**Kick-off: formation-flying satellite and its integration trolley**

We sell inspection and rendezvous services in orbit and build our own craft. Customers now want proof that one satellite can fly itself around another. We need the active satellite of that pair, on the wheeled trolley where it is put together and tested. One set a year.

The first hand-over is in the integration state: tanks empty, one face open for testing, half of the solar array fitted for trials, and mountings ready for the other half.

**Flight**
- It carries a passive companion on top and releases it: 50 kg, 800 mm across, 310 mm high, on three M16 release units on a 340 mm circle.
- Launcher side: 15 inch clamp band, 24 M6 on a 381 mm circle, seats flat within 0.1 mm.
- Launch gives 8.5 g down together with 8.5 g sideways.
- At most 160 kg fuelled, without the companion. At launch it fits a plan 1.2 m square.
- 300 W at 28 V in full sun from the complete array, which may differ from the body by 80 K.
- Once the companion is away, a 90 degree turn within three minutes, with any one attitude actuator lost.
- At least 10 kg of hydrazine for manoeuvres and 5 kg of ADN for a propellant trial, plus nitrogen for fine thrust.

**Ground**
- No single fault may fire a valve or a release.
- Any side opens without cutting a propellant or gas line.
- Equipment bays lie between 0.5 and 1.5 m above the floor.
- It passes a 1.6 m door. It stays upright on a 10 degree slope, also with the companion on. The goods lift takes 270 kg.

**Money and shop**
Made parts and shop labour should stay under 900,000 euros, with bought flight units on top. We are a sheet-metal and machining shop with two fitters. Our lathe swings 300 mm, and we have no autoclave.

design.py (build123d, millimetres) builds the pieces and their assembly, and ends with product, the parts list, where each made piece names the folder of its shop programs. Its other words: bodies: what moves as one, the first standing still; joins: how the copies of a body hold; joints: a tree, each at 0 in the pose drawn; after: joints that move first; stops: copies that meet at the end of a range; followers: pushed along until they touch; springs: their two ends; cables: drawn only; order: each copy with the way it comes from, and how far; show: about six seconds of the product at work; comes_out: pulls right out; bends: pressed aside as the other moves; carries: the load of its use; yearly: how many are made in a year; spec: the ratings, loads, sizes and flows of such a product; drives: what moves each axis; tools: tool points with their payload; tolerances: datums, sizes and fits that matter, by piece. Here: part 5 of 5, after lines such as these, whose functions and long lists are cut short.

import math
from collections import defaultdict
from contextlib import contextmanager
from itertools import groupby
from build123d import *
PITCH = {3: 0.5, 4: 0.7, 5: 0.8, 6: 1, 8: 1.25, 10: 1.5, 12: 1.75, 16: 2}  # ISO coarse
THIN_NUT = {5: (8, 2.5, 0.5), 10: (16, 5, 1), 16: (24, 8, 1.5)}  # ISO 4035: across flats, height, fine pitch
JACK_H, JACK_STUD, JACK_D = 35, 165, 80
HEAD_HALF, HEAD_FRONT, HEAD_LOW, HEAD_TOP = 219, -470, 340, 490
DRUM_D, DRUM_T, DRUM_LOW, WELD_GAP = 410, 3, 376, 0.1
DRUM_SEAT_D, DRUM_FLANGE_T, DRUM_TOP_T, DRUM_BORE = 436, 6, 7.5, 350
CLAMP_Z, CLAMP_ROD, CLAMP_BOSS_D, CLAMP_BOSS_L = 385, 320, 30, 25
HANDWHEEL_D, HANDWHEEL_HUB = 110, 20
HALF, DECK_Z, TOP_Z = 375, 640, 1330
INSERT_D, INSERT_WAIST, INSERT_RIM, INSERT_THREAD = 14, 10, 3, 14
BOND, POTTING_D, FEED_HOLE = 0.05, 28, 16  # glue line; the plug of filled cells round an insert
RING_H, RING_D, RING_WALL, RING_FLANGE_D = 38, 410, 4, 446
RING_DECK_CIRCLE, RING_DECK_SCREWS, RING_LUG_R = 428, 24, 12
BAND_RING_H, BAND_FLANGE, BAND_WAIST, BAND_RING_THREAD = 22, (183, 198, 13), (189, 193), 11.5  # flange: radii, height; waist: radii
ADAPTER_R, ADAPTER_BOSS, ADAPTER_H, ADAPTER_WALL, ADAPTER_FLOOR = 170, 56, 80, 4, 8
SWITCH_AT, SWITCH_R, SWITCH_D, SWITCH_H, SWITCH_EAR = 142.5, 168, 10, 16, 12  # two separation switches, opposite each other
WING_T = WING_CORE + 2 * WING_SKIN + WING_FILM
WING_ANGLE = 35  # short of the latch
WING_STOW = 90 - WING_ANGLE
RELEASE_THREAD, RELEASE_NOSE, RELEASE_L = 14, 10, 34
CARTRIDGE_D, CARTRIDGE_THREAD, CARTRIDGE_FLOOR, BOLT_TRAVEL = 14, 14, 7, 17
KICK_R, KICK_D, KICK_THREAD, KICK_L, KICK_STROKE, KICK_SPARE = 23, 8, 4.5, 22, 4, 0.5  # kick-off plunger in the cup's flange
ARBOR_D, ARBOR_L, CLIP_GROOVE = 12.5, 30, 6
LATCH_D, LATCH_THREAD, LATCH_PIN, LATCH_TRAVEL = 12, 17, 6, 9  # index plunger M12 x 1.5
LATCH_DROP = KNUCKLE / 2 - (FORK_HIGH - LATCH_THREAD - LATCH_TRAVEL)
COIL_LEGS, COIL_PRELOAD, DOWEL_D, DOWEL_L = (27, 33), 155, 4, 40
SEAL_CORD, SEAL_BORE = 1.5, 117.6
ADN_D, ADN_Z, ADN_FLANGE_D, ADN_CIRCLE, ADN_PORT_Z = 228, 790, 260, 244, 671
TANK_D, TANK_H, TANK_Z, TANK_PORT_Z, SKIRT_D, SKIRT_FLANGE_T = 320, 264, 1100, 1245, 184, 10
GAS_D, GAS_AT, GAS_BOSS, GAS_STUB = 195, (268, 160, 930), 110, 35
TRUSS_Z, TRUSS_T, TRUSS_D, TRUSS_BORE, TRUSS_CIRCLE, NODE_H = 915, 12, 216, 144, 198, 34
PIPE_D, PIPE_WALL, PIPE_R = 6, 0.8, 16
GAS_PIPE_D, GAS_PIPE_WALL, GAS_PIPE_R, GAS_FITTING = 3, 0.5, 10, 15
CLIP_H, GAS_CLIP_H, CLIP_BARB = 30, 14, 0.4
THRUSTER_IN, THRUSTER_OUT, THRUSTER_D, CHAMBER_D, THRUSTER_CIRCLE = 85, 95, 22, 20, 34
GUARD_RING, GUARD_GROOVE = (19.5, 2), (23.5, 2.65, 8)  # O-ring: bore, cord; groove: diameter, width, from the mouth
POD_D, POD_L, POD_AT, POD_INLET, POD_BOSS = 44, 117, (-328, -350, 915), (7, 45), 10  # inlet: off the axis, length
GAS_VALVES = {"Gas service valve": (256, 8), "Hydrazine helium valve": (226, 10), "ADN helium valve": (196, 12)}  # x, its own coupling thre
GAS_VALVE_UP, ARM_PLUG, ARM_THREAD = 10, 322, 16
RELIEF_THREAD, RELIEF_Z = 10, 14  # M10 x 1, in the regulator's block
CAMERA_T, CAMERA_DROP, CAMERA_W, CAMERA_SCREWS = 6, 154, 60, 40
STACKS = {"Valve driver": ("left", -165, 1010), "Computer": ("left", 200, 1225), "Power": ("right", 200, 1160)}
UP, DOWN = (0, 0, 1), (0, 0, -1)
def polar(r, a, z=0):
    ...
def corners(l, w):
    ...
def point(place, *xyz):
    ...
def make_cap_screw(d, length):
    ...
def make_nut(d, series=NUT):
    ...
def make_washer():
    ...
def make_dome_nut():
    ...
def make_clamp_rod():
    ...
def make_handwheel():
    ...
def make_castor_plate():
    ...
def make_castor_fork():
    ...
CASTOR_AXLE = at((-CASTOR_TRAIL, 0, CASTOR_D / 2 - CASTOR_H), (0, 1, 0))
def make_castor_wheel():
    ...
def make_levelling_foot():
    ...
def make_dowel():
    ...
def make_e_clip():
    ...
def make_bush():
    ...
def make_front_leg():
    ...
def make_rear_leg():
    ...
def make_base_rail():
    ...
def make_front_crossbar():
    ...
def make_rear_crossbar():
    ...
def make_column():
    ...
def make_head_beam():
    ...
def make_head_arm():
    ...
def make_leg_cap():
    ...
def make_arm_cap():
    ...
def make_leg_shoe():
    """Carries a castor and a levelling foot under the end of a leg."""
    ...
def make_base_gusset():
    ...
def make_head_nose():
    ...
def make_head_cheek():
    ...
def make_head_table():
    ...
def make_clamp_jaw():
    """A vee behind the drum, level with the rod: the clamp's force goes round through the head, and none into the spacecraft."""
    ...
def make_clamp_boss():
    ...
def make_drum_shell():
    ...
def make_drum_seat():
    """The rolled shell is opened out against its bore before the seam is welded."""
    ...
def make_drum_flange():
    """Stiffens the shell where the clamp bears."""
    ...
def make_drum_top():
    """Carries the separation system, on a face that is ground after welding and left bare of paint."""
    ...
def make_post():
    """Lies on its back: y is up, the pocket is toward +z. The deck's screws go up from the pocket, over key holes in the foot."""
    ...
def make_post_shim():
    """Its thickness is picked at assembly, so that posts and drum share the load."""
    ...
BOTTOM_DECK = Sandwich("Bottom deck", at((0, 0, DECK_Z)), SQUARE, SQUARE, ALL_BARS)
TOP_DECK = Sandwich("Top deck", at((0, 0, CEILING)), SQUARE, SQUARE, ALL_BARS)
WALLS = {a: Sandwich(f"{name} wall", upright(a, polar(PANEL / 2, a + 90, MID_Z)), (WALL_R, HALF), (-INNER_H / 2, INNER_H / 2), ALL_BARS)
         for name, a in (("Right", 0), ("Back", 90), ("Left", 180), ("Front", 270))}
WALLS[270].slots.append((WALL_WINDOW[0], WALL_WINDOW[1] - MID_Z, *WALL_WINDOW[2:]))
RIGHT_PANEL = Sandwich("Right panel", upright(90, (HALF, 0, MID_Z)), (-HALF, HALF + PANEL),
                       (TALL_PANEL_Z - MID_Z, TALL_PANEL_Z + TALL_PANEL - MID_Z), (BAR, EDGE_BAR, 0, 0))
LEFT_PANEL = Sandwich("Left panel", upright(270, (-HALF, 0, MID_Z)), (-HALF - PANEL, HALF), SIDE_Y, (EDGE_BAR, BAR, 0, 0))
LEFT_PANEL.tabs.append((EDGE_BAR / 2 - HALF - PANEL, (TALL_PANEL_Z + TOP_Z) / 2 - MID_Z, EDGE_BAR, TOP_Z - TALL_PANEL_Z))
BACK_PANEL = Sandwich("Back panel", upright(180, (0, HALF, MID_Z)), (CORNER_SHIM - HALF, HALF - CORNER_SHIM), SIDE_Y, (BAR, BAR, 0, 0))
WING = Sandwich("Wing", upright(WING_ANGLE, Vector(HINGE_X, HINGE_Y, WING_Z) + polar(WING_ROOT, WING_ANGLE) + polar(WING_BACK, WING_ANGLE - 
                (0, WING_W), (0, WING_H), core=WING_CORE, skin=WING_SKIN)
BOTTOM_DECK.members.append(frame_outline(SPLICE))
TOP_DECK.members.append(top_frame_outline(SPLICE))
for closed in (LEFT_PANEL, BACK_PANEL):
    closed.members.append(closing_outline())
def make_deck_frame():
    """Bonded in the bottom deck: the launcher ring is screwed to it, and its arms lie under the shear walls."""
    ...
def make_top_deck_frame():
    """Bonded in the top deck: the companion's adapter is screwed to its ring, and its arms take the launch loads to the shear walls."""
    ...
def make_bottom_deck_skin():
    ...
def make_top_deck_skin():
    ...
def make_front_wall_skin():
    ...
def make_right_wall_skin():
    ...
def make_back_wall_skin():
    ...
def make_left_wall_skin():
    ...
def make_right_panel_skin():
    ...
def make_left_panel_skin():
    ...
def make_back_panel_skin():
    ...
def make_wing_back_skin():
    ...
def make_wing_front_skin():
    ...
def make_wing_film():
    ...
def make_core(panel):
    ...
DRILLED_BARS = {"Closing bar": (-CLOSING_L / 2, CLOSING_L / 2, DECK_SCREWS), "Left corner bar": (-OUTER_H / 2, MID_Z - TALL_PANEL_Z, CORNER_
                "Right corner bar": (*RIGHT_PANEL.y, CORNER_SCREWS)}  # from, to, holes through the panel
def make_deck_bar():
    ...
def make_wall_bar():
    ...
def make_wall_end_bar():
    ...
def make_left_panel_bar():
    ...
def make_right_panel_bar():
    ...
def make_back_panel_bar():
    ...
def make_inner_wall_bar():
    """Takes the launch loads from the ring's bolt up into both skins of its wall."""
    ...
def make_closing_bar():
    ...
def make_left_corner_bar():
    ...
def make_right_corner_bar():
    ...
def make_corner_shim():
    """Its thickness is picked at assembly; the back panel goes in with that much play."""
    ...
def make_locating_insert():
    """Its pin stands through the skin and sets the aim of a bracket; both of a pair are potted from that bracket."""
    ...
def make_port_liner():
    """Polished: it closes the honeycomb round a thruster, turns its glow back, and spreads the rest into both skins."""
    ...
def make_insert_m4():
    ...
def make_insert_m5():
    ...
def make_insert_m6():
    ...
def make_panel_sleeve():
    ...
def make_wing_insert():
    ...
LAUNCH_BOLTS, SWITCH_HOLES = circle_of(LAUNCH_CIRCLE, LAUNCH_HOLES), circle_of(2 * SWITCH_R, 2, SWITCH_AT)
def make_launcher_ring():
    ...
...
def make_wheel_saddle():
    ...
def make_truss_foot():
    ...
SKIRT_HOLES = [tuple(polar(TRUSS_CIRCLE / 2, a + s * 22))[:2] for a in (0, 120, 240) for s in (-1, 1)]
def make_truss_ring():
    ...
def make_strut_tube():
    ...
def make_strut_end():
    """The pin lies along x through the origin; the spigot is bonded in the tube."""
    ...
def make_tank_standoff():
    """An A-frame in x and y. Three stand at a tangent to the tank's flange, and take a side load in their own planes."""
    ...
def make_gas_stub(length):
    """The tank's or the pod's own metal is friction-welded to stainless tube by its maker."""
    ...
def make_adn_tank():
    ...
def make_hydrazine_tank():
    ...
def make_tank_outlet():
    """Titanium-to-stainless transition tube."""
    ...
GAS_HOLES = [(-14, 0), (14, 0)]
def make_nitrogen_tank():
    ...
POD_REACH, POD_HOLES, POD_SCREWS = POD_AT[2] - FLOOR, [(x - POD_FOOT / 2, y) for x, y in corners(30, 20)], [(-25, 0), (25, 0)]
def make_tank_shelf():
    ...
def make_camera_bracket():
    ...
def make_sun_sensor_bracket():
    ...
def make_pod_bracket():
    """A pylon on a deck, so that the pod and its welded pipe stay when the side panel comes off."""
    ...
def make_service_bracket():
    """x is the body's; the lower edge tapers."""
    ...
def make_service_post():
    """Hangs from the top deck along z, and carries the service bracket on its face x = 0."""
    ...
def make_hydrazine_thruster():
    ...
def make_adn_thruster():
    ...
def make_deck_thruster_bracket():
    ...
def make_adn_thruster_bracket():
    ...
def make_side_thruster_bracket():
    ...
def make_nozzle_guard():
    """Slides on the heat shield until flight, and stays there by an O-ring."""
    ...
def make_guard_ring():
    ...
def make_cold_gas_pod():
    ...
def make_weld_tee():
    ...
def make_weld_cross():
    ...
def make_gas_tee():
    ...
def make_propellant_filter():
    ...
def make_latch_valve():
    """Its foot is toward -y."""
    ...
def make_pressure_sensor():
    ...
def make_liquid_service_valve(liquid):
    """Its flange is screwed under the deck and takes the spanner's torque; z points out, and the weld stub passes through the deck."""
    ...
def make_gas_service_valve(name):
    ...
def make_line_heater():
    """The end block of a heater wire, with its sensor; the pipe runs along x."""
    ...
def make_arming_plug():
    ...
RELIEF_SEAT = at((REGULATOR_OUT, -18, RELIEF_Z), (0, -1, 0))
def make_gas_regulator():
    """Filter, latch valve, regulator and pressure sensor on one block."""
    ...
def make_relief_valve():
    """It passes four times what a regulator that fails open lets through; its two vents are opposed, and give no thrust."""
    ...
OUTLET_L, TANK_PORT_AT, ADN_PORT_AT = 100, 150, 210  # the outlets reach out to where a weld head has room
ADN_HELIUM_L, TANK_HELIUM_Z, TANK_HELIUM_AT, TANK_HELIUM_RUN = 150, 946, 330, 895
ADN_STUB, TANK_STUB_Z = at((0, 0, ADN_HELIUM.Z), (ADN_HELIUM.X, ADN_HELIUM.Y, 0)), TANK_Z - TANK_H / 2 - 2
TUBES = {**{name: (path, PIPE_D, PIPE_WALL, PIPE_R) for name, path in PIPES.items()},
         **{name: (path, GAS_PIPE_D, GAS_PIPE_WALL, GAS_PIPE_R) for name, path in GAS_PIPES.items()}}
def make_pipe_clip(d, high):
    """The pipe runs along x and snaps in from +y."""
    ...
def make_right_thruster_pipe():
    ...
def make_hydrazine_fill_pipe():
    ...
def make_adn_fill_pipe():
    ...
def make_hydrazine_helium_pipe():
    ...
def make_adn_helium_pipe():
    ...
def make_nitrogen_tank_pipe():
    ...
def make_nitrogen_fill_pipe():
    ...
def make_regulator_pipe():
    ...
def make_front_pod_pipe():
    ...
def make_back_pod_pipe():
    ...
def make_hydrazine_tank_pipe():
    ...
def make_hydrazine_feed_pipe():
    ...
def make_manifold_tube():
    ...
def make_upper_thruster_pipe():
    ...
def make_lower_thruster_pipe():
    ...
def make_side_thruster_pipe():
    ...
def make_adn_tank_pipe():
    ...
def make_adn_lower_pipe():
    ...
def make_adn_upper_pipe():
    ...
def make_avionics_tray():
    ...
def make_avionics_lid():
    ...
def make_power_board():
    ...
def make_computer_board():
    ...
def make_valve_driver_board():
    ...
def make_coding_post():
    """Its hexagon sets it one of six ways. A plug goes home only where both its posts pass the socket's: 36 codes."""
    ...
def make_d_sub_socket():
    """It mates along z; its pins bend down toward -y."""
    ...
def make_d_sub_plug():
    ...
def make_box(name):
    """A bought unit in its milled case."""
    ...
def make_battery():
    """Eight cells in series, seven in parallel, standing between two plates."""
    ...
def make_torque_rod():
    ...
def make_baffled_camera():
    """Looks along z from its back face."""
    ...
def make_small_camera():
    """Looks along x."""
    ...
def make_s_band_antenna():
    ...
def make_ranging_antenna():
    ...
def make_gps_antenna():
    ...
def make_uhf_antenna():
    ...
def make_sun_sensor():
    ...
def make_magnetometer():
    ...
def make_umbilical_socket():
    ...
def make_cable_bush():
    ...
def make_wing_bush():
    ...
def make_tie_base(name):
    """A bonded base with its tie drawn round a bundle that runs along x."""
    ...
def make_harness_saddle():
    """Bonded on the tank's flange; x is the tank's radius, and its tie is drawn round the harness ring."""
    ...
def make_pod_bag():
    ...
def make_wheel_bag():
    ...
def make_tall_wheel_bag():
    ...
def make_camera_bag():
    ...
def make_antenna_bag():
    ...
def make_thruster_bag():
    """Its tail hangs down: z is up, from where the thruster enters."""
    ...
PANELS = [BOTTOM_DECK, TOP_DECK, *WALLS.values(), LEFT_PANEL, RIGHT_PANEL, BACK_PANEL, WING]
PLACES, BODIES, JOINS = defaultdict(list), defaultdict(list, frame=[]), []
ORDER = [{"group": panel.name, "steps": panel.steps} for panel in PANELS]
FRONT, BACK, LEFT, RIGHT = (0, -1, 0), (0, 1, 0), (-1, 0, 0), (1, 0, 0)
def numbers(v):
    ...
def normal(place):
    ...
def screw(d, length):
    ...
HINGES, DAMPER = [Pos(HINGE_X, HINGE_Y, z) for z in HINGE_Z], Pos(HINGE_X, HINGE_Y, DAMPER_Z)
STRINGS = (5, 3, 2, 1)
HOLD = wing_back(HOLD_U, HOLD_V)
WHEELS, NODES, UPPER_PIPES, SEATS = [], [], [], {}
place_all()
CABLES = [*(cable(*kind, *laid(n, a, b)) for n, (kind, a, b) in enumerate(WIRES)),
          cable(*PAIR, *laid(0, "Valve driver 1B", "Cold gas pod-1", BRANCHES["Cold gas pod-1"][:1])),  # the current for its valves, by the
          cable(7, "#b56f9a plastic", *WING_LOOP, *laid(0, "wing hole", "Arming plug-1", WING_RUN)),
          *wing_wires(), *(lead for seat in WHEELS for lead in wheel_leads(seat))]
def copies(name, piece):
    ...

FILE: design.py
# What each piece is

STEEL, AL, AL_SHEET, STAINLESS = "mild steel S235", "aluminium 6061-T6", "aluminium 5052-H32", "stainless steel 316"
WHITE, PINK = "#f2eee0 paint", "#e58aa0 plastic"
MADE = [
    (STEEL, WHITE, ["Base rail", "Front crossbar", "Rear crossbar", "Front leg", "Rear leg", "Leg cap", "Leg shoe", "Base gusset", "Column",
                    "Head beam", "Head arm", "Arm cap", "Head cheek", "Head table", "Head nose", "Clamp boss", "Clamp jaw"]),
    (STEEL, "#35302c paint", ["Drum shell", "Drum seat", "Drum flange", "Drum top"]),
    (AL_SHEET, "#4a3530 paint", [f"{panel.name} skin" for panel in PANELS[:-1]]),
    (AL_SHEET, "black paint", ["Wing back skin"]),
    (AL_SHEET, "aluminium", ["Wing front skin", "Post shim", "Wheel saddle", "Tank shelf", "Sun sensor bracket", "Damper bracket", "Corner shim"]),
    (AL_SHEET, "black anodised aluminium", ["Avionics lid"]),
    (AL_SHEET, "gold anodised aluminium", ["Service bracket"]),
    (AL_SHEET, WHITE, ["Handling lug"]),
    (AL, WHITE, ["Deck bar", "Wall bar", "Wall end bar", "Left panel bar", "Right panel bar", "Inner wall bar", "Back panel bar", *DRILLED_BARS,
                 *FORKS, "Service post"]),
    (AL, "hard anodised aluminium", ["Hinge leaf", "Hold-down cup", "Damper arm"]),
    (AL, "polished aluminium", ["Port liner"]),
    (AL, "aluminium", ["Post", "Insert M4", "Insert M5", "Insert M6", "Panel sleeve", "Wing insert", "Wheel base", "Bearing carrier",
                       "Wheel cover", "Truss foot", "Truss ring", "Strut tube", "Strut end", "Tank standoff", "Deck thruster bracket",
                       "ADN thruster bracket", "Side thruster bracket", "Camera bracket", "Deck frame", "Top deck frame", "Locating insert",
                       "Snubber post"]),
    (AL, "black anodised aluminium", ["Launcher ring", "Companion adapter", "Avionics tray", "Pod bracket"]),
    ("titanium grade 2", "dark grey anodised titanium", ["Hold-down cone"]),
    ("stainless steel 303", "stainless steel", ["Hinge pin", "Wheel shaft", "Flywheel spacer", "Flywheel"]),
    (STAINLESS, "stainless steel", list(TUBES)),
    ("stainless spring steel 301", "stainless steel", ["Hinge spring"]),
    ("copper", "silver", ["Bus bar"]),
    ("PET", "#4e1610 plastic", ["Wing film"]),
    ("PTFE", "#e2541e plastic", ["Nozzle guard"]),
    ("FR4", "green", ["Wheel driver board", *(f"{name} board" for name in STACKS)]),
]
SCREW_SIZES = [(3, 6), (3, 8), (4, 12), (4, 16), (5, 16), (5, 20), (5, 35), (5, 55), (6, 16), (6, 20), (6, 25), (8, 12), (8, 20), (8, 40), (8, 50)]
STANDARD = {**{screw(d, length): f"ISO4762 M{d}x{length}" for d, length in SCREW_SIZES},
            "Nut M6, thread lock": "ISO4032 M6", "Nut M12": "ISO4032 M12", "Nut M16": "ISO4032 M16", "Dome nut": "DIN1587 M12",
            **{f"Thin nut M{d}": f"ISO4035 M{d}x{pitch}" for d, (_, _, pitch) in THIN_NUT.items()},
            "Washer M6": "ISO7089 M6", "Clamp rod": f"ROD M12x{CLAMP_ROD}", "Spring dowel": f"ISO2338 {DOWEL_D}x{DOWEL_L}",
            "Hinge clip": f"DIN6799 {CLIP_GROOVE}", "Bearing outer ring": "BEARING 608", "Bearing inner ring": "BEARING 608",
            "Purge plug": "ISO4026 M5x6", "Cover seal": f"ORING {SEAL_BORE}x{SEAL_CORD}", "Guard ring": "ORING {}x{}".format(*GUARD_RING)}


def unit(what, material, finish, grams, *threads, **more):
    return {"bought": what, "material": material, "finish": finish, "grams": grams, **({"threads": list(threads)} if threads else {}), **more}


def thread(d, z0, z1, x=0, y=0, male=False, pitch=None):
    return {"male": male, "d": d, "pitch": pitch or PITCH[d], "from": [x, y, z0], "to": [x, y, z1]}


def honeycomb(panel):
    """The decks' inserts take the launch loads, and need the stronger grade."""
    grade, density = ("1/8-5052-.001", 72) if panel in (BOTTOM_DECK, TOP_DECK) else ("3/16-5052-.001", 50)
    potting = len(panel.potted) * math.pi / 4 * (POTTING_D ** 2 - INSERT_D ** 2) * panel.core * 0.7e-3  # syntactic epoxy, 0.7 g/cm3
    grams = round((panel.x[1] - panel.x[0]) * (panel.y[1] - panel.y[0]) * panel.core * density / 1e6 + potting)
    return unit(f"aluminium honeycomb {grade}, {density} kg/m3, {panel.core} thick, cut to drawing, its cells potted {POTTING_D} across at each insert",
                "aluminium honeycomb", "#b9ae9c paint", grams)


CASTOR = "swivel castor, top plate 100 x 85, 100 x 32 nylon, 150 kg"
MOTOR = "vacuum-rated frameless torque motor 40 x 8, bore 17, 0.1 N m, Hall sensors, radial leads"
PLUNGER = "stainless index plunger M12x1.5 with rest position, conical pin 6, travel 9, light spring 4 to 8 N, dry-lubricated"
CAPTIVE_BOLT = "captive M6 bolt in a sprung retracting cartridge M14x1, travel 17"
ADN_TANK = "titanium diaphragm tank 6 l, 22 bar, with 10 W heater, Pt1000 and two titanium-to-stainless transition tubes, dry"
HYDRAZINE_TANK = "titanium diaphragm tank 14.5 l, 22 bar, with 10 W heater, Pt1000, blanket and two titanium-to-stainless transition tubes, dry"
NITROGEN_TANK = "titanium gas sphere 3.4 l, 200 bar, with titanium-to-stainless transition tube"
POD = "cold gas thruster pod, four nozzles, 1 mN, 6 bar (proof 12), 28 V valve supply apart from its 5 V logic, with aluminium-to-stainless transition tube"
SEPARATION = "15 inch clamp band separation system: fly-away ring with switch ears, launcher side ring with push-off springs, band with release bolt"
ROTARY_DAMPER = "viscous rotary damper 36 x 38 for solar wings, 2.5 N m s/rad, 5 N m, shaft 10 with flats 6"
KICK_OFF = "stainless spring plunger M8 with polyimide pin, stroke 4.5, 20 to 35 N"
BAND_THREADS = [thread(6, BAND_RING_H, BAND_RING_H - BAND_RING_THREAD, x, y) for x, y in LAUNCH_BOLTS]
BOUGHT = {
    "Castor plate": unit(CASTOR, "zinc steel", "zinc steel", 295),
    "Castor fork": unit(CASTOR, "zinc steel", "zinc steel", 304),
    "Castor wheel": unit(CASTOR, "PA6", "#e6e0c8 plastic", 169),
    "Levelling foot": unit("levelling foot M16 x 165, steel base 80, 800 kg", "zinc steel", "zinc steel", 620, thread(16, 0, JACK_STUD, male=True)),
    "Handwheel": unit("spoked handwheel 110, M12", "aluminium", "chrome", 165, thread(12, 0, HANDWHEEL_HUB)),
    **{f"{panel.name} core": honeycomb(panel) for panel in PANELS},
    "Fly-away ring": unit(SEPARATION, "aluminium", "black anodised aluminium", 880, *BAND_THREADS,
                          *(thread(SWITCH_D, SWITCH_EAR, 0, x, y, pitch=1) for x, y in SWITCH_HOLES)),
    "Launcher side ring": unit(SEPARATION, "aluminium", "black anodised aluminium", 890, *BAND_THREADS),
    "Clamp band": unit(SEPARATION, "aluminium", "black anodised aluminium", 520),
    "Separation nut": unit("low-shock separation nut with push-off spring, 28 V", "titanium", "titanium", 130, thread(16, -19, 0, male=True)),
    **{f"Cell string of {n}": unit(f"string of {n} triple-junction GaAs solar cells 80 x 40 with cover glass, 2.4 V 0.5 A each", "glass",
                                   "#170d10 paint", 3.8 * n) for n in STRINGS},
    **{f"Interconnects of {n}": unit(f"silver-clad Kovar interconnects with stress-relief loops, welded to a string of {n}", "silver", "silver", 0.1 * n) for n in STRINGS},
    "End diode": unit("flat silicon string diode 80 x 15 with cover glass, 100 V 1 A", "glass", "#170d10 paint", 1.2),
    "Diode block": unit("potted junction block for 12 strings in two sections, with blocking diodes of 100 V 1 A for the seven that have no end diode", "epoxy", "black plastic", 50),
    "Release nut": unit("shape-memory release nut M6, 28 V", "titanium", "titanium", 75, thread(12, 0, RELEASE_THREAD, male=True),
                        thread(6, RELEASE_L - 12, RELEASE_L)),
    "Bolt cartridge": unit(CAPTIVE_BOLT, STAINLESS, "stainless steel", 14, thread(CARTRIDGE_D, -WING_T, CARTRIDGE_THREAD - WING_T, male=True, pitch=1)),
    "Hold-down bolt": unit(CAPTIVE_BOLT, STAINLESS, "stainless steel", 9),
    "Kick-off body": unit(KICK_OFF, "stainless steel 303", "stainless steel", 13, thread(KICK_D, -KICK_THREAD, 0, male=True)),
    "Kick-off pin": unit(KICK_OFF, "polyimide", "#6b4a22 plastic", 0.6),
    "Snubber pad": unit("FKM rubber spacer 20 x 10 x 8, 70 Shore A, vacuum-baked", "rubber FKM", "black rubber", 3.5),
    "Damper housing": unit(ROTARY_DAMPER, "aluminium", "#3a2f5a paint", 70, *(thread(4, 0, -10, x, y) for x, y in DAMPER_HOLES)),
    "Damper rotor": unit(ROTARY_DAMPER, STAINLESS, "stainless steel", 100),
    "Hinge bush": unit("flanged composite bush 8 x 10 x 7.5, flange 15", "stainless steel strip with PTFE lining", "stainless steel", 2.3),
    "Latch body": unit(PLUNGER, "stainless steel 303", "stainless steel", 15, thread(LATCH_D, -1, -LATCH_THREAD, male=True, pitch=1.5)),
    "Latch pin": unit(PLUNGER, "stainless steel 303", "stainless steel", 58),
    "Deployment sensor": unit("inductive proximity sensor M5x0.5, all metals, range 1.5, 28 V", "stainless steel", "stainless steel", 5,
                              thread(5, SENSOR_TIP, 12, male=True, pitch=0.5)),
    "Wheel stator": unit(MOTOR, "laminated silicon steel", "steel", 29.5),
    "Wheel windings": unit(MOTOR, "copper, potted", "copper", 30),
    "Hall board": unit(MOTOR, "copper wire in ptfe, glass-epoxy board", "green", 1.5),
    "Wheel rotor": unit(MOTOR, "steel ring with neodymium magnets", "nickel", 22.4),
    "Flywheel key": unit("parallel key DIN6885 A 2 x 2 x 8, steel C45", "steel C45", "bright steel", 0.24),
    "Wave washer": unit("wave spring washer for bearing 608, 21.6 x 17.8 x 0.3, 30 N", "spring steel", "bright steel", 0.28, flexible=True),
    "Circlip": unit("bore circlip DIN 472 22 x 1, groove 23 x 1.1", "spring steel", "blackened spring steel", 1),
    "Wheel socket": unit("sealed circular socket, 4 pins, 3 A, M10x1", "brass", "nickel", 12, thread(10, -10, 0, male=True, pitch=1)),
    "Wheel plug": unit("keyed circular plug, 4 pins, 3 A", "brass", "nickel", 16),
    "ADN tank": unit(ADN_TANK, "titanium", "titanium", 1300),
    "ADN tank outlet": unit(ADN_TANK, STAINLESS, "stainless steel", 3),
    "ADN tank stub": unit(ADN_TANK, STAINLESS, "stainless steel", 6),

    "Hydrazine tank": unit(HYDRAZINE_TANK, "titanium", "#8f8478 paint", 3000,
                           *(thread(5, TRUSS_Z + TRUSS_T - TANK_Z, TRUSS_Z + TRUSS_T - TANK_Z + SKIRT_FLANGE_T, x, y) for x, y in SKIRT_HOLES)),
    "Hydrazine tank outlet": unit(HYDRAZINE_TANK, STAINLESS, "stainless steel", 3),
    "Hydrazine tank stub": unit(HYDRAZINE_TANK, STAINLESS, "stainless steel", 2),
    "Nitrogen tank stub": unit(NITROGEN_TANK, STAINLESS, "stainless steel", 3),
    "Nitrogen tank": unit(NITROGEN_TANK, "titanium", "titanium", 2200,
                          *(thread(4, s * GAS_BOSS, s * (GAS_BOSS - 10), x, y) for x, y in GAS_HOLES for s in (-1, 1))),
    "Hydrazine thruster": unit("1 N hydrazine thruster with two-seat solenoid valve 28 V 6 W, bed heater 2.5 W and Pt1000", STAINLESS, "stainless steel", 330),
    "ADN thruster": unit("1 N ADN thruster with two-seat solenoid valve 28 V 6 W, reactor heater 10 W and Pt1000", STAINLESS, "stainless steel", 350),
    "Pod inlet": unit(POD, STAINLESS, "stainless steel", 3),
    "Cold gas pod": unit(POD, "aluminium", "gold", 260, *(thread(4, 0, 8, x, y) for x, y in POD_SCREWS)),
    "Weld tee": unit("orbital weld tee 6 mm", STAINLESS, "stainless steel", 20),
    "Weld cross": unit("orbital weld cross 6 mm", STAINLESS, "stainless steel", 21),
    "Propellant filter": unit("propellant filter 10 um, 6 mm weld ends", STAINLESS, "stainless steel", 70),
    "Latch valve": unit("latching isolation valve 28 V, 6 mm weld ends", STAINLESS, "stainless steel", 300),
    "Pressure sensor": unit("pressure transducer 25 bar, 6 mm weld end", STAINLESS, "stainless steel", 65),
    "Hydrazine service valve": unit("flanged fill and drain valve, coupling 7/16-20 UNF, 6 mm weld end", STAINLESS, "stainless steel", 85),
    "ADN service valve": unit("flanged fill and drain valve, coupling 9/16-18 UNF, 6 mm weld end", STAINLESS, "stainless steel", 95),
    **{name: unit(f"gas fill valve 250 bar, bulkhead M10x1, coupling M{coupling}x1, 3 mm weld end", STAINLESS, "stainless steel", 24,
                  thread(10, -12, 0, male=True, pitch=1)) for name, (_, coupling) in GAS_VALVES.items()},
    "Gas tee": unit("orbital weld tee 3 mm, 250 bar", STAINLESS, "stainless steel", 4.5),
    "Line heater": unit("spiral line heater 28 V 8 W, with Pt1000 in its end block", "polyimide", "#c98a2a plastic", 3),
    "Separation switch": unit("sealed plunger switch M10x1, normally closed, 28 V 1 A", STAINLESS, "stainless steel", 18,
                              thread(SWITCH_D, 2 - SWITCH_EAR, 0, male=True, pitch=1)),
    "Arming plug": unit("arming plug in its socket, four links of 15 A, M16x1.5", "aluminium", "#c0281e paint", 28,
                        thread(ARM_THREAD, -ARM_THREAD, 0, male=True, pitch=1.5)),
    "Gas regulator": unit("nitrogen feed module: filter, latch valve 28 V, regulator 200 to 6 bar with a seat of 0.3, pressure sensor, relief port", STAINLESS, "stainless steel", 900,
                          {**thread(RELIEF_THREAD, 0, 0, pitch=1), "from": numbers(RELIEF_SEAT.position), "to": numbers(point(RELIEF_SEAT, 0, 0, -11))}),
    "Relief valve": unit("cartridge relief valve M10x1 with face seal, opens at 8 bar, orifice 3, two opposed vents", STAINLESS, "stainless steel", 35,
                         thread(RELIEF_THREAD, -9, 0, male=True, pitch=1)),
    "Coding post": unit("half-round coding post for D-sub connectors, six positions, 4 x 5", "stainless steel 303", "stainless steel", 0.4),
    "D-sub socket": unit("D-sub socket 15 pins, right angle, 5 A", "steel shell, PBT insert", "gold", 14),
    "D-sub plug": unit("D-sub plug 15 pins, 5 A, with screw locks and a backshell whose entry is 22 x 10", "aluminium", "nickel", 28),
    "Battery": unit("lithium-ion battery 8s7p, 28 V 18 Ah, with protection, Pt1000 thermistor and 8 W heater", "aluminium", "#6f87a8 paint", 3900),
    "Ranging terminal": unit("S-band formation flying ranging terminal, 28 V 23 W", "aluminium", "black anodised aluminium", 4200),
    "S-band transceiver": unit("S-band transceiver 1 Mbit/s, 28 V 12 W", "aluminium", "gold anodised aluminium", 1000),
    "GPS receiver": unit("GPS receiver, 12 channels, 28 V 2 W, in antistatic film", "aluminium", PINK, 400),
    "UHF radio": unit("UHF inter-satellite radio, 28 V 3 W", "aluminium", "aluminium", 280),
    "Camera processor": unit("star camera processor, five heads, 28 V 5 W", "aluminium", "gold anodised aluminium", 700),
    "Video unit": unit("video unit for one camera head: 5 V supply, frame store and CAN, 28 V 3 W", "aluminium", "gold anodised aluminium", 400),
    "Inertial unit": unit("three rate sensors and accelerometers, 28 V 4 W", "aluminium", "black anodised aluminium", 750),
    "Torque rod": unit("magnetic torque rod 6 A m2, 28 V 1 W", "copper", "black plastic", 520),
    "Baffled camera": unit("camera head with baffle, 5 V, in antistatic film", "titanium", PINK, 480,
                           *(thread(4, 0, 11, x, y) for x, y in corners(CAMERA_SCREWS, CAMERA_SCREWS)[::3])),
    "Small camera": unit("close range camera head, 5 V", "aluminium", WHITE, 520),
    "S-band antenna": unit("S-band helix antenna with radome", "aluminium", "#e8b22a paint", 220),
    "Ranging antenna": unit("S-band ranging antenna", "aluminium", WHITE, 150),
    "GPS antenna": unit("GPS patch antenna", "aluminium", WHITE, 90),
    "UHF antenna": unit("UHF stub antenna", "aluminium", "#e07a28 paint", 45),
    "Sun sensor": unit("two-axis digital sun sensor, field 120 x 120 degrees, CAN, 28 V 0.2 W", "aluminium", "aluminium", 100),
    "Magnetometer": unit("three-axis fluxgate magnetometer, 5 V", "aluminium", "#e0b050 paint", 70),
    "Umbilical socket": unit("circular umbilical socket, 19 pins, with cap", "aluminium", "nickel", 60),
    "Cable bush": unit("flanged feed-through bush 16 x 14 x 21", "PA6", "#f0ead8 plastic", 1.3),
    "Wing bush": unit("flanged feed-through bush 10 x 8 x 16", "PA6", "#f0ead8 plastic", 0.7),
    "Pipe clip": unit("bonded stand-off snap clip for 6 mm tube, 30 high", "PA6", "#f0ead8 plastic", 2.8),
    "Gas pipe clip": unit("bonded stand-off snap clip for 3 mm tube, 14 high", "PA6", "#f0ead8 plastic", 1.6),
    "Harness saddle": unit("bonded edge saddle with cable tie", "PA6", "#f0ead8 plastic", 1.1),
    "Tie base": unit("bonded cable tie base with tie 100", "PA6", "#f0ead8 plastic", 1.5),
    "Long tie base": unit("bonded cable tie base with tie 140", "PA6", "#f0ead8 plastic", 1.7),
    **{f"{name} bag": unit(f"antistatic film bag with elastic neck, {name.lower()} size", "LDPE film", PINK, 6, flexible=True)
       for name in ("Pod", "Wheel", "Tall wheel", "Camera", "Antenna", "Thruster")},
}


if __name__ == "__main__":
    assembly = Compound(children=[
        *copies("Base rail", make_base_rail()),  # Base rail
        *copies("Front crossbar", make_front_crossbar()),  # Front crossbar
        *copies("Rear crossbar", make_rear_crossbar()),  # Rear crossbar
        *copies("Leg cap", make_leg_cap()),  # Leg cap
        *copies("Front leg", make_front_leg()),  # Front leg
        *copies("Leg shoe", make_leg_shoe()),  # Leg shoe
        *copies("Rear leg", make_rear_leg()),  # Rear leg
        *copies("Base gusset", make_base_gusset()),  # Base gusset
        *copies("Column", make_column()),  # Column
        *copies("Head beam", make_head_beam()),  # Head beam
        *copies("Head arm", make_head_arm()),  # Head arm
        *copies("Arm cap", make_arm_cap()),  # Arm cap
        *copies("Head cheek", make_head_cheek()),  # Head cheek
        *copies("Head table", make_head_table()),  # Head table
        *copies("Head nose", make_head_nose()),  # Head nose
        *copies("Clamp boss", make_clamp_boss()),  # Clamp boss
        *copies("Clamp jaw", make_clamp_jaw()),  # Clamp jaw
        *copies("Castor fork", make_castor_fork()),  # Castor fork
        *copies("Castor wheel", make_castor_wheel()),  # Castor wheel
        *copies("Castor plate", make_castor_plate()),  # Castor plate
        *copies("Screw M8x12, thread lock", make_cap_screw(8, 12)),  # Screw M8x12, thread lock
        *copies("Levelling foot", make_levelling_foot()),  # Levelling foot
        *copies("Nut M16", make_nut(16)),  # Nut M16
        *copies("Post shim", make_post_shim()),  # Post shim
        *copies("Post", make_post()),  # Post
        *copies("Screw M8x20, thread lock", make_cap_screw(8, 20)),  # Screw M8x20, thread lock
        *copies("Launcher ring", make_launcher_ring()),  # Launcher ring
        *copies("Fly-away ring", make_band_ring(SWITCH_HOLES)),  # Fly-away ring
        *copies("Launcher side ring", make_band_ring([])),  # Launcher side ring
        *copies("Clamp band", make_clamp_band()),  # Clamp band
        *copies("Separation switch", make_separation_switch()),  # Separation switch
        *copies("Screw M6x20, thread lock", make_cap_screw(6, 20)),  # Screw M6x20, thread lock
        *copies("Screw M6x25, thread lock", make_cap_screw(6, 25)),  # Screw M6x25, thread lock
        *copies("Screw M8x40, thread lock", make_cap_screw(8, 40)),  # Screw M8x40, thread lock
        *copies("Screw M8x50, thread lock", make_cap_screw(8, 50)),  # Screw M8x50, thread lock
        *copies("Tank standoff", make_tank_standoff()),  # Tank standoff
        *copies("Screw M5x35, thread lock", make_cap_screw(5, 35)),  # Screw M5x35, thread lock
        *copies("S-band antenna", make_s_band_antenna()),  # S-band antenna
        *copies("Screw M4x12, thread lock", make_cap_screw(4, 12)),  # Screw M4x12, thread lock
        *copies("GPS antenna", make_gps_antenna()),  # GPS antenna
        *copies("Sun sensor", make_sun_sensor()),  # Sun sensor
        *copies("Sun sensor bracket", make_sun_sensor_bracket()),  # Sun sensor bracket
        *copies("Umbilical socket", make_umbilical_socket()),  # Umbilical socket
        *copies("Drum shell", make_drum_shell()),  # Drum shell
        *copies("Drum seat", make_drum_seat()),  # Drum seat
        *copies("Drum flange", make_drum_flange()),  # Drum flange
        *copies("Drum top", make_drum_top()),  # Drum top
        *copies("Screw M6x16, thread lock", make_cap_screw(6, 16)),  # Screw M6x16, thread lock
        *copies("Clamp rod", make_clamp_rod()),  # Clamp rod
        *copies("Nut M12", make_nut(12)),  # Nut M12
        *copies("Handwheel", make_handwheel()),  # Handwheel
        *copies("Dome nut", make_dome_nut()),  # Dome nut
        *copies("Deck thruster bracket", make_deck_thruster_bracket()),  # Deck thruster bracket
        *copies("Screw M5x16, thread lock", make_cap_screw(5, 16)),  # Screw M5x16, thread lock
        *copies("Weld cross", make_weld_cross()),  # Weld cross
        *copies("Pressure sensor", make_pressure_sensor()),  # Pressure sensor
        *copies("Hydrazine service valve", make_liquid_service_valve("Hydrazine")),  # Hydrazine service valve
        *copies("ADN service valve", make_liquid_service_valve("ADN")),  # ADN service valve
        *copies("Propellant filter", make_propellant_filter()),  # Propellant filter
        *copies("Latch valve", make_latch_valve()),  # Latch valve
        *copies("Weld tee", make_weld_tee()),  # Weld tee
        *copies("ADN tank pipe", make_adn_tank_pipe()),  # ADN tank pipe
        *copies("ADN tank outlet", make_tank_outlet()),  # ADN tank outlet
        *copies("ADN tank", make_adn_tank()),  # ADN tank
        *copies("ADN tank stub", make_gas_stub(ADN_HELIUM_L)),  # ADN tank stub
        *copies("Truss foot", make_truss_foot()),  # Truss foot
        *copies("Strut tube", make_strut_tube()),  # Strut tube
        *copies("Strut end", make_strut_end()),  # Strut end
        *copies("Hydrazine tank outlet", make_tank_outlet()),  # Hydrazine tank outlet
        *copies("Hydrazine tank", make_hydrazine_tank()),  # Hydrazine tank
        *copies("Hydrazine tank stub", make_gas_stub(TANK_STUB_Z - TANK_HELIUM_Z)),  # Hydrazine tank stub
        *copies("Harness saddle", make_harness_saddle()),  # Harness saddle
        *copies("Truss ring", make_truss_ring()),  # Truss ring
        *copies("Screw M5x20, thread lock", make_cap_screw(5, 20)),  # Screw M5x20, thread lock
        *copies("ADN thruster bracket", make_adn_thruster_bracket()),  # ADN thruster bracket
        *copies("ADN thruster", make_adn_thruster()),  # ADN thruster
        *copies("ADN lower pipe", make_adn_lower_pipe()),  # ADN lower pipe
        *copies("ADN upper pipe", make_adn_upper_pipe()),  # ADN upper pipe
        *copies("Pipe clip", make_pipe_clip(PIPE_D, CLIP_H)),  # Pipe clip
        *copies("Gas pipe clip", make_pipe_clip(GAS_PIPE_D, GAS_CLIP_H)),  # Gas pipe clip
        *copies("Line heater", make_line_heater()),  # Line heater
        *copies("Gas tee", make_gas_tee()),  # Gas tee
        *copies("Right thruster pipe", make_right_thruster_pipe()),  # Right thruster pipe
        *copies("Hydrazine fill pipe", make_hydrazine_fill_pipe()),  # Hydrazine fill pipe
        *copies("ADN fill pipe", make_adn_fill_pipe()),  # ADN fill pipe
        *copies("Hydrazine helium pipe", make_hydrazine_helium_pipe()),  # Hydrazine helium pipe
        *copies("ADN helium pipe", make_adn_helium_pipe()),  # ADN helium pipe
        *copies("Nitrogen tank pipe", make_nitrogen_tank_pipe()),  # Nitrogen tank pipe
        *copies("Nitrogen fill pipe", make_nitrogen_fill_pipe()),  # Nitrogen fill pipe
        *copies("Regulator pipe", make_regulator_pipe()),  # Regulator pipe
        *copies("Front pod pipe", make_front_pod_pipe()),  # Front pod pipe
        *copies("Back pod pipe", make_back_pod_pipe()),  # Back pod pipe
        *copies("Side thruster bracket", make_side_thruster_bracket()),  # Side thruster bracket
        *copies("Hydrazine thruster", make_hydrazine_thruster()),  # Hydrazine thruster
        *copies("Lower thruster pipe", make_lower_thruster_pipe()),  # Lower thruster pipe
        *copies("Side thruster pipe", make_side_thruster_pipe()),  # Side thruster pipe
        *copies("Hydrazine tank pipe", make_hydrazine_tank_pipe()),  # Hydrazine tank pipe
        *copies("Manifold tube", make_manifold_tube()),  # Manifold tube
        *copies("Hydrazine feed pipe", make_hydrazine_feed_pipe()),  # Hydrazine feed pipe
        *copies("Upper thruster pipe", make_upper_thruster_pipe()),  # Upper thruster pipe
        *copies("Nitrogen tank", make_nitrogen_tank()),  # Nitrogen tank
        *copies("Nitrogen tank stub", make_gas_stub(GAS_STUB)),  # Nitrogen tank stub
        *copies("Tank shelf", make_tank_shelf()),  # Tank shelf
        *copies("Screw M4x16, thread lock", make_cap_screw(4, 16)),  # Screw M4x16, thread lock
        *copies("Inertial unit", make_box("Inertial unit")),  # Inertial unit
        *copies("D-sub plug", make_d_sub_plug()),  # D-sub plug
        *copies("Coding post", make_coding_post()),  # Coding post
        *copies("Wheel base", make_wheel_base()),  # Wheel base
        *copies("Bearing inner ring", make_bearing_inner_ring()),  # Bearing inner ring
        *copies("Bearing outer ring", make_bearing_outer_ring()),  # Bearing outer ring
        *copies("Wheel stator", make_wheel_stator()),  # Wheel stator
        *copies("Wheel windings", make_wheel_windings()),  # Wheel windings
        *copies("Hall board", make_hall_board()),  # Hall board
        *copies("Wheel driver board", make_wheel_driver_board()),  # Wheel driver board
        *copies("Screw M3x6, thread lock", make_cap_screw(3, 6)),  # Screw M3x6, thread lock
        *copies("Wheel socket", make_wheel_socket()),  # Wheel socket
        *copies("Purge plug", make_purge_plug()),  # Purge plug
        *copies("Wheel shaft", make_wheel_shaft()),  # Wheel shaft
        *copies("Wheel rotor", make_wheel_rotor()),  # Wheel rotor
        *copies("Bearing carrier", make_bearing_carrier()),  # Bearing carrier
        *copies("Screw M3x8, thread lock", make_cap_screw(3, 8)),  # Screw M3x8, thread lock
        *copies("Wave washer", make_wave_washer()),  # Wave washer
        *copies("Circlip", make_circlip()),  # Circlip
        *copies("Flywheel spacer", make_flywheel_spacer()),  # Flywheel spacer
        *copies("Flywheel key", make_key()),  # Flywheel key
        *copies("Flywheel", make_flywheel()),  # Flywheel
        *copies("Washer M6", make_washer()),  # Washer M6
        *copies("Nut M6, thread lock", make_nut(6)),  # Nut M6, thread lock
        *copies("Wheel cover", make_wheel_cover()),  # Wheel cover
        *copies("Cover seal", make_cover_seal()),  # Cover seal
        *copies("Wheel saddle", make_wheel_saddle()),  # Wheel saddle
        *copies("Wheel plug", make_wheel_plug()),  # Wheel plug
        *copies("Small camera", make_small_camera()),  # Small camera
        *copies("Gas regulator", make_gas_regulator()),  # Gas regulator
        *copies("Relief valve", make_relief_valve()),  # Relief valve
        *copies("Companion adapter", make_companion_adapter()),  # Companion adapter
        *copies("Cable bush", make_cable_bush()),  # Cable bush
        *copies("Separation nut", make_separation_nut()),  # Separation nut
        *copies("UHF antenna", make_uhf_antenna()),  # UHF antenna
        *copies("Magnetometer", make_magnetometer()),  # Magnetometer
        *copies("Camera bracket", make_camera_bracket()),  # Camera bracket
        *copies("Baffled camera", make_baffled_camera()),  # Baffled camera
        *copies("Avionics tray", make_avionics_tray()),  # Avionics tray
        *copies("Valve driver board", make_valve_driver_board()),  # Valve driver board
        *copies("D-sub socket", make_d_sub_socket()),  # D-sub socket
        *copies("Avionics lid", make_avionics_lid()),  # Avionics lid
        *copies("Screw M5x55, thread lock", make_cap_screw(5, 55)),  # Screw M5x55, thread lock
        *copies("Computer board", make_computer_board()),  # Computer board
        *copies("GPS receiver", make_box("GPS receiver")),  # GPS receiver
        *copies("S-band transceiver", make_box("S-band transceiver")),  # S-band transceiver
        *copies("Pod bracket", make_pod_bracket()),  # Pod bracket
        *copies("Cold gas pod", make_cold_gas_pod()),  # Cold gas pod
        *copies("Pod inlet", make_gas_stub(POD_INLET[1] - POD_BOSS)),  # Pod inlet
        *copies("Power board", make_power_board()),  # Power board
        *copies("Camera processor", make_box("Camera processor")),  # Camera processor
        *copies("Video unit", make_box("Video unit")),  # Video unit
        *copies("UHF radio", make_box("UHF radio")),  # UHF radio
        *copies("Torque rod", make_torque_rod()),  # Torque rod
        *copies("Service bracket", make_service_bracket()),  # Service bracket
        *copies("Service post", make_service_post()),  # Service post
        *copies("Gas service valve", make_gas_service_valve("Gas service valve")),  # Gas service valve
        *copies("Hydrazine helium valve", make_gas_service_valve("Hydrazine helium valve")),  # Hydrazine helium valve
        *copies("ADN helium valve", make_gas_service_valve("ADN helium valve")),  # ADN helium valve
        *copies("Thin nut M10", make_nut(10, THIN_NUT)),  # Thin nut M10
        *copies("Arming plug", make_arming_plug()),  # Arming plug
        *copies("Thin nut M16", make_nut(16, THIN_NUT)),  # Thin nut M16
        *copies("Hinge fork", make_hinge_fork()),  # Hinge fork
        *copies("Floating hinge fork", make_floating_hinge_fork()),  # Floating hinge fork
        *copies("Spring dowel", make_dowel()),  # Spring dowel
        *copies("Hold-down cup", make_hold_down_cup()),  # Hold-down cup
        *copies("Release nut", make_release_nut()),  # Release nut
        *copies("Kick-off body", make_kick_off_body()),  # Kick-off body
        *copies("Kick-off pin", make_kick_off_pin()),  # Kick-off pin
        *copies("Battery", make_battery()),  # Battery
        *copies("Ranging terminal", make_box("Ranging terminal")),  # Ranging terminal
        *copies("Ranging antenna", make_ranging_antenna()),  # Ranging antenna
        *copies("Tie base", make_tie_base("Tie base")),  # Tie base
        *copies("Long tie base", make_tie_base("Long tie base")),  # Long tie base
        *copies("Bus bar", make_bus_bar()),  # Bus bar
        *copies("Cell string of 5", make_cell_string(5)),  # Cell string of 5
        *copies("Interconnects of 5", make_string_tabs(5)),  # Interconnects of 5
        *copies("Cell string of 3", make_cell_string(3)),  # Cell string of 3
        *copies("Interconnects of 3", make_string_tabs(3)),  # Interconnects of 3
        *copies("Cell string of 1", make_cell_string(1)),  # Cell string of 1
        *copies("Interconnects of 1", make_string_tabs(1)),  # Interconnects of 1
        *copies("Cell string of 2", make_cell_string(2)),  # Cell string of 2
        *copies("Interconnects of 2", make_string_tabs(2)),  # Interconnects of 2
        *copies("End diode", make_end_diode()),  # End diode
        *copies("Wing bush", make_wing_bush()),  # Wing bush
        *copies("Diode block", make_diode_block()),  # Diode block
        *copies("Handling lug", make_handling_lug()),  # Handling lug
        *copies("Hold-down cone", make_hold_down_cone()),  # Hold-down cone
        *copies("Hold-down bolt", make_hold_down_bolt()),  # Hold-down bolt
        *copies("Bolt cartridge", make_bolt_cartridge()),  # Bolt cartridge
        *copies("Snubber post", make_snubber_post()),  # Snubber post
        *copies("Snubber pad", make_snubber_pad()),  # Snubber pad
        *copies("Hinge leaf", make_hinge_leaf()),  # Hinge leaf
        *copies("Hinge bush", make_bush()),  # Hinge bush
        *copies("Hinge spring", make_hinge_spring()),  # Hinge spring
        *copies("Hinge pin", make_hinge_pin()),  # Hinge pin
        *copies("Hinge clip", make_e_clip()),  # Hinge clip
        *copies("Deployment sensor", make_deployment_sensor()),  # Deployment sensor
        *copies("Thin nut M5", make_nut(5, THIN_NUT)),  # Thin nut M5
        *copies("Latch pin", make_latch_pin()),  # Latch pin
        *copies("Latch body", make_latch_body()),  # Latch body
        *copies("Damper housing", make_damper_housing()),  # Damper housing
        *copies("Damper rotor", make_damper_rotor()),  # Damper rotor
        *copies("Damper bracket", make_damper_bracket()),  # Damper bracket
        *copies("Damper arm", make_damper_arm()),  # Damper arm
        *copies("Tall wheel bag", make_tall_wheel_bag()),  # Tall wheel bag
        *copies("Wheel bag", make_wheel_bag()),  # Wheel bag
        *copies("Thruster bag", make_thruster_bag()),  # Thruster bag
        *copies("Pod bag", make_pod_bag()),  # Pod bag
        *copies("Camera bag", make_camera_bag()),  # Camera bag
        *copies("Nozzle guard", make_nozzle_guard()),  # Nozzle guard
        *copies("Guard ring", make_guard_ring()),  # Guard ring
        *copies("Antenna bag", make_antenna_bag()),  # Antenna bag
        *copies("Bottom deck skin", make_bottom_deck_skin()),  # Bottom deck skin
        *copies("Bottom deck core", make_core(BOTTOM_DECK)),  # Bottom deck core
        *copies("Deck bar", make_deck_bar()),  # Deck bar
        *copies("Deck frame", make_deck_frame()),  # Deck frame
        *copies("Top deck frame", make_top_deck_frame()),  # Top deck frame
        *copies("Insert M6", make_insert_m6()),  # Insert M6
        *copies("Panel sleeve", make_panel_sleeve()),  # Panel sleeve
        *copies("Locating insert", make_locating_insert()),  # Locating insert
        *copies("Insert M4", make_insert_m4()),  # Insert M4
        *copies("Insert M5", make_insert_m5()),  # Insert M5
        *copies("Top deck skin", make_top_deck_skin()),  # Top deck skin
        *copies("Top deck core", make_core(TOP_DECK)),  # Top deck core
        *copies("Right wall skin", make_right_wall_skin()),  # Right wall skin
        *copies("Right wall core", make_core(WALLS[0])),  # Right wall core
        *copies("Wall bar", make_wall_bar()),  # Wall bar
        *copies("Inner wall bar", make_inner_wall_bar()),  # Inner wall bar
        *copies("Wall end bar", make_wall_end_bar()),  # Wall end bar
        *copies("Back wall skin", make_back_wall_skin()),  # Back wall skin
        *copies("Back wall core", make_core(WALLS[90])),  # Back wall core
        *copies("Left wall skin", make_left_wall_skin()),  # Left wall skin
        *copies("Left wall core", make_core(WALLS[180])),  # Left wall core
        *copies("Front wall skin", make_front_wall_skin()),  # Front wall skin
        *copies("Front wall core", make_core(WALLS[270])),  # Front wall core
        *copies("Left panel skin", make_left_panel_skin()),  # Left panel skin
        *copies("Left panel core", make_core(LEFT_PANEL)),  # Left panel core
        *copies("Left panel bar", make_left_panel_bar()),  # Left panel bar
        *copies("Left corner bar", make_left_corner_bar()),  # Left corner bar
        *copies("Closing bar", make_closing_bar()),  # Closing bar
        *copies("Port liner", make_port_liner()),  # Port liner
        *copies("Right panel skin", make_right_panel_skin()),  # Right panel skin
        *copies("Right panel core", make_core(RIGHT_PANEL)),  # Right panel core
        *copies("Right panel bar", make_right_panel_bar()),  # Right panel bar
        *copies("Right corner bar", make_right_corner_bar()),  # Right corner bar
        *copies("Back panel skin", make_back_panel_skin()),  # Back panel skin
        *copies("Back panel bar", make_back_panel_bar()),  # Back panel bar
        *copies("Corner shim", make_corner_shim()),  # Corner shim
        *copies("Back panel core", make_core(BACK_PANEL)),  # Back panel core
        *copies("Wing back skin", make_wing_back_skin()),  # Wing back skin
        *copies("Wing core", make_core(WING)),  # Wing core
        *copies("Wing insert", make_wing_insert()),  # Wing insert
        *copies("Wing front skin", make_wing_front_skin()),  # Wing front skin
        *copies("Wing film", make_wing_film()),  # Wing film
    ])


def hinge_at(name, on, moves, place, **more):
    return {"name": name, "type": "hinge", "on": on, "moves": moves, "at": numbers(place.position), "axis": numbers(normal(place)), **more}


product = {
    "name": "Formation flying satellite on its trolley",
    "yearly": 1,
    "pieces": {**{name: {"folder": name.lower().replace(" ", "_").replace("-", "_"), "material": material, "finish": finish,
                         **({"threads": [thread(12, 0, CLAMP_BOSS_L)]} if name == "Clamp boss" else {})}
                  for material, finish, names in MADE for name in names},
               **{name: {"bought": size} for name, size in STANDARD.items()}, **BOUGHT},
    "bodies": dict(BODIES),
    "joins": JOINS,
    # The separation system asks for seats that are flat within 0.1
    "tolerances": {"Wheel shaft": {"general": "ISO 2768-mK", "features": [{"at": [d / 2, 0, sum(z) / 2], "size": "js5", "ra": 0.4} for d, *z in JOURNALS]},
                   "Launcher ring": {"general": "ISO 2768-mK", "datums": [[RING_DECK_CIRCLE / 2, 0, RING_H]], "features": [{"at": [RING_D / 2 - 2, 0, 0], "place": 0.05, "ra": 1.6}]},
                   "Drum top": {"general": "ISO 2768-mK", "features": [{"at": [DRUM_D / 2 - 2, 0, DRUM_TOP_T], "place": 0.05, "ra": 1.6}]}},
    "joints": [
        hinge_at("wing", "frame", "wing", HINGES[0], range=[-WING_ANGLE, WING_STOW]),
        {"name": "hold-down bolt", "type": "slide", "on": "wing", "moves": "hold-down bolt", "at": numbers(HOLD.position), "axis": numbers(normal(HOLD)),
         "range": [0, BOLT_TRAVEL], "after": {"wing": WING_STOW}},
        *({"name": f"latch {n}", "type": "slide", "on": "frame", "moves": f"latch {n}", "at": numbers(place.position), "axis": UP,
           "range": [-LATCH_DROP, LATCH_TRAVEL - LATCH_DROP]} for n, place in enumerate(PLACES["Latch body"], 1)),
        {"name": "kick-off", "type": "slide", "on": "frame", "moves": "kick-off", "at": numbers(PLACES["Kick-off body"][0].position), "axis": RIGHT,
         "range": [-KICK_STROKE - KICK_SPARE, 0]},
        *(hinge_at(f"wheel {n}", "frame", f"wheel {n}", seat) for n, seat in enumerate(WHEELS, 1)),
        *(hinge_at(f"castor swivel {n}", "frame", f"castor fork {n}", place) for n, place in enumerate(PLACES["Castor plate"], 1)),
        *(hinge_at(f"castor roll {n}", f"castor fork {n}", f"castor wheel {n}", place * CASTOR_AXLE) for n, place in enumerate(PLACES["Castor plate"], 1)),
        {"name": "drum clamp", "type": "screw", "on": "frame", "moves": "drum clamp", "at": [0, HEAD_FRONT, CLAMP_Z], "axis": FRONT,
         "pitch": PITCH[12], "range": [0, 360 * math.ceil((-HEAD_FRONT - DRUM_D / 2) / PITCH[12])], "comes_out": True},
    ],
    "stops": [{"joint": "wing", "at": -WING_ANGLE, "between": ["Hinge leaf-1", "Hinge fork-1"]},
              {"joint": "wing", "at": WING_STOW, "between": ["Hold-down cone-1", "Hold-down cup-1"]},
              {"joint": "drum clamp", "at": 0, "between": ["Clamp rod-1", "Drum shell-1"]}],
    "followers": [*({"joint": f"latch {n}", "between": [f"Latch pin-{n}", f"Hinge leaf-{n}"], "toward": -1} for n in (1, 2)),
                  {"joint": "kick-off", "between": ["Kick-off pin-1", "Hold-down cone-1"], "toward": 1}],
    "bends": [[f"Snubber pad-{n}", seat] for n in (1, 2) for seat in ("Right panel skin-2", "Right corner bar-1")],

    "springs": [{"copy": f"Hinge spring-{n}", "from": ["frame", numbers(point(place, *COIL_TIPS[0]))], "to": ["wing", numbers(point(place, *COIL_TIPS[1]))]}
                for n, place in enumerate(PLACES["Hinge spring"], 1)],
    "drives": [{"joint": f"wheel {n}", "by": [f"Wheel stator-{n}", f"Wheel rotor-{n}"], "rated": 0.03, "peak": 0.06, "speed": 30000} for n in (1, 2, 3, 4)],
    "tools": [{"on": "Companion adapter-1", "at": [0, ADAPTER_R, TOP_Z + ADAPTER_H], "payload_kg": 50}],
    "carries": [{"on": [f"Separation nut-{n}" for n in (1, 2, 3)], "newtons": 490}],
    "cables": CABLES,
    "order": ORDER,
    "show": [{"move": {"wing": WING_STOW}, "seconds": 1.2}, {"move": {"hold-down bolt": BOLT_TRAVEL}, "seconds": 0.4},
             {"move": {"hold-down bolt": 0}, "seconds": 0.2}, {"move": {"wing": -WING_ANGLE}, "seconds": 2.5},
             {"move": {f"wheel {n}": 1440 * (-1) ** n for n in (1, 2, 3, 4)}, "seconds": 2, "steady": True}],
    # 145 kg at launch, less 17 of propellant, 5 for the second wing, 2 for the front panel and 3 for outer blankets; plus 119 for the trolley as drawn
    # At launch the companion presses with 8.5 g, and with as much sideways, which the trolley never sees
    "spec": {"grams": 237000, "volts": 28, "watts": 300, "loads": [{"on": "Companion adapter-1", "newtons": 4170, "way": DOWN}],
             "flows": [{"of": liquid, "bar": 22, "in": numbers(polar(OUTLET_L, azimuth, z)), "out": numbers(point(SEATS[copy], 0, 0, 5 - THRUSTER_IN)), "bore": 3}
                       for liquid, azimuth, z, copy in (("hydrazine", TANK_PORT_AT, TANK_PORT_Z, "Hydrazine thruster-1"),
                                                        ("ADN solution", ADN_PORT_AT, ADN_PORT_Z, "ADN thruster-1"))]},
}
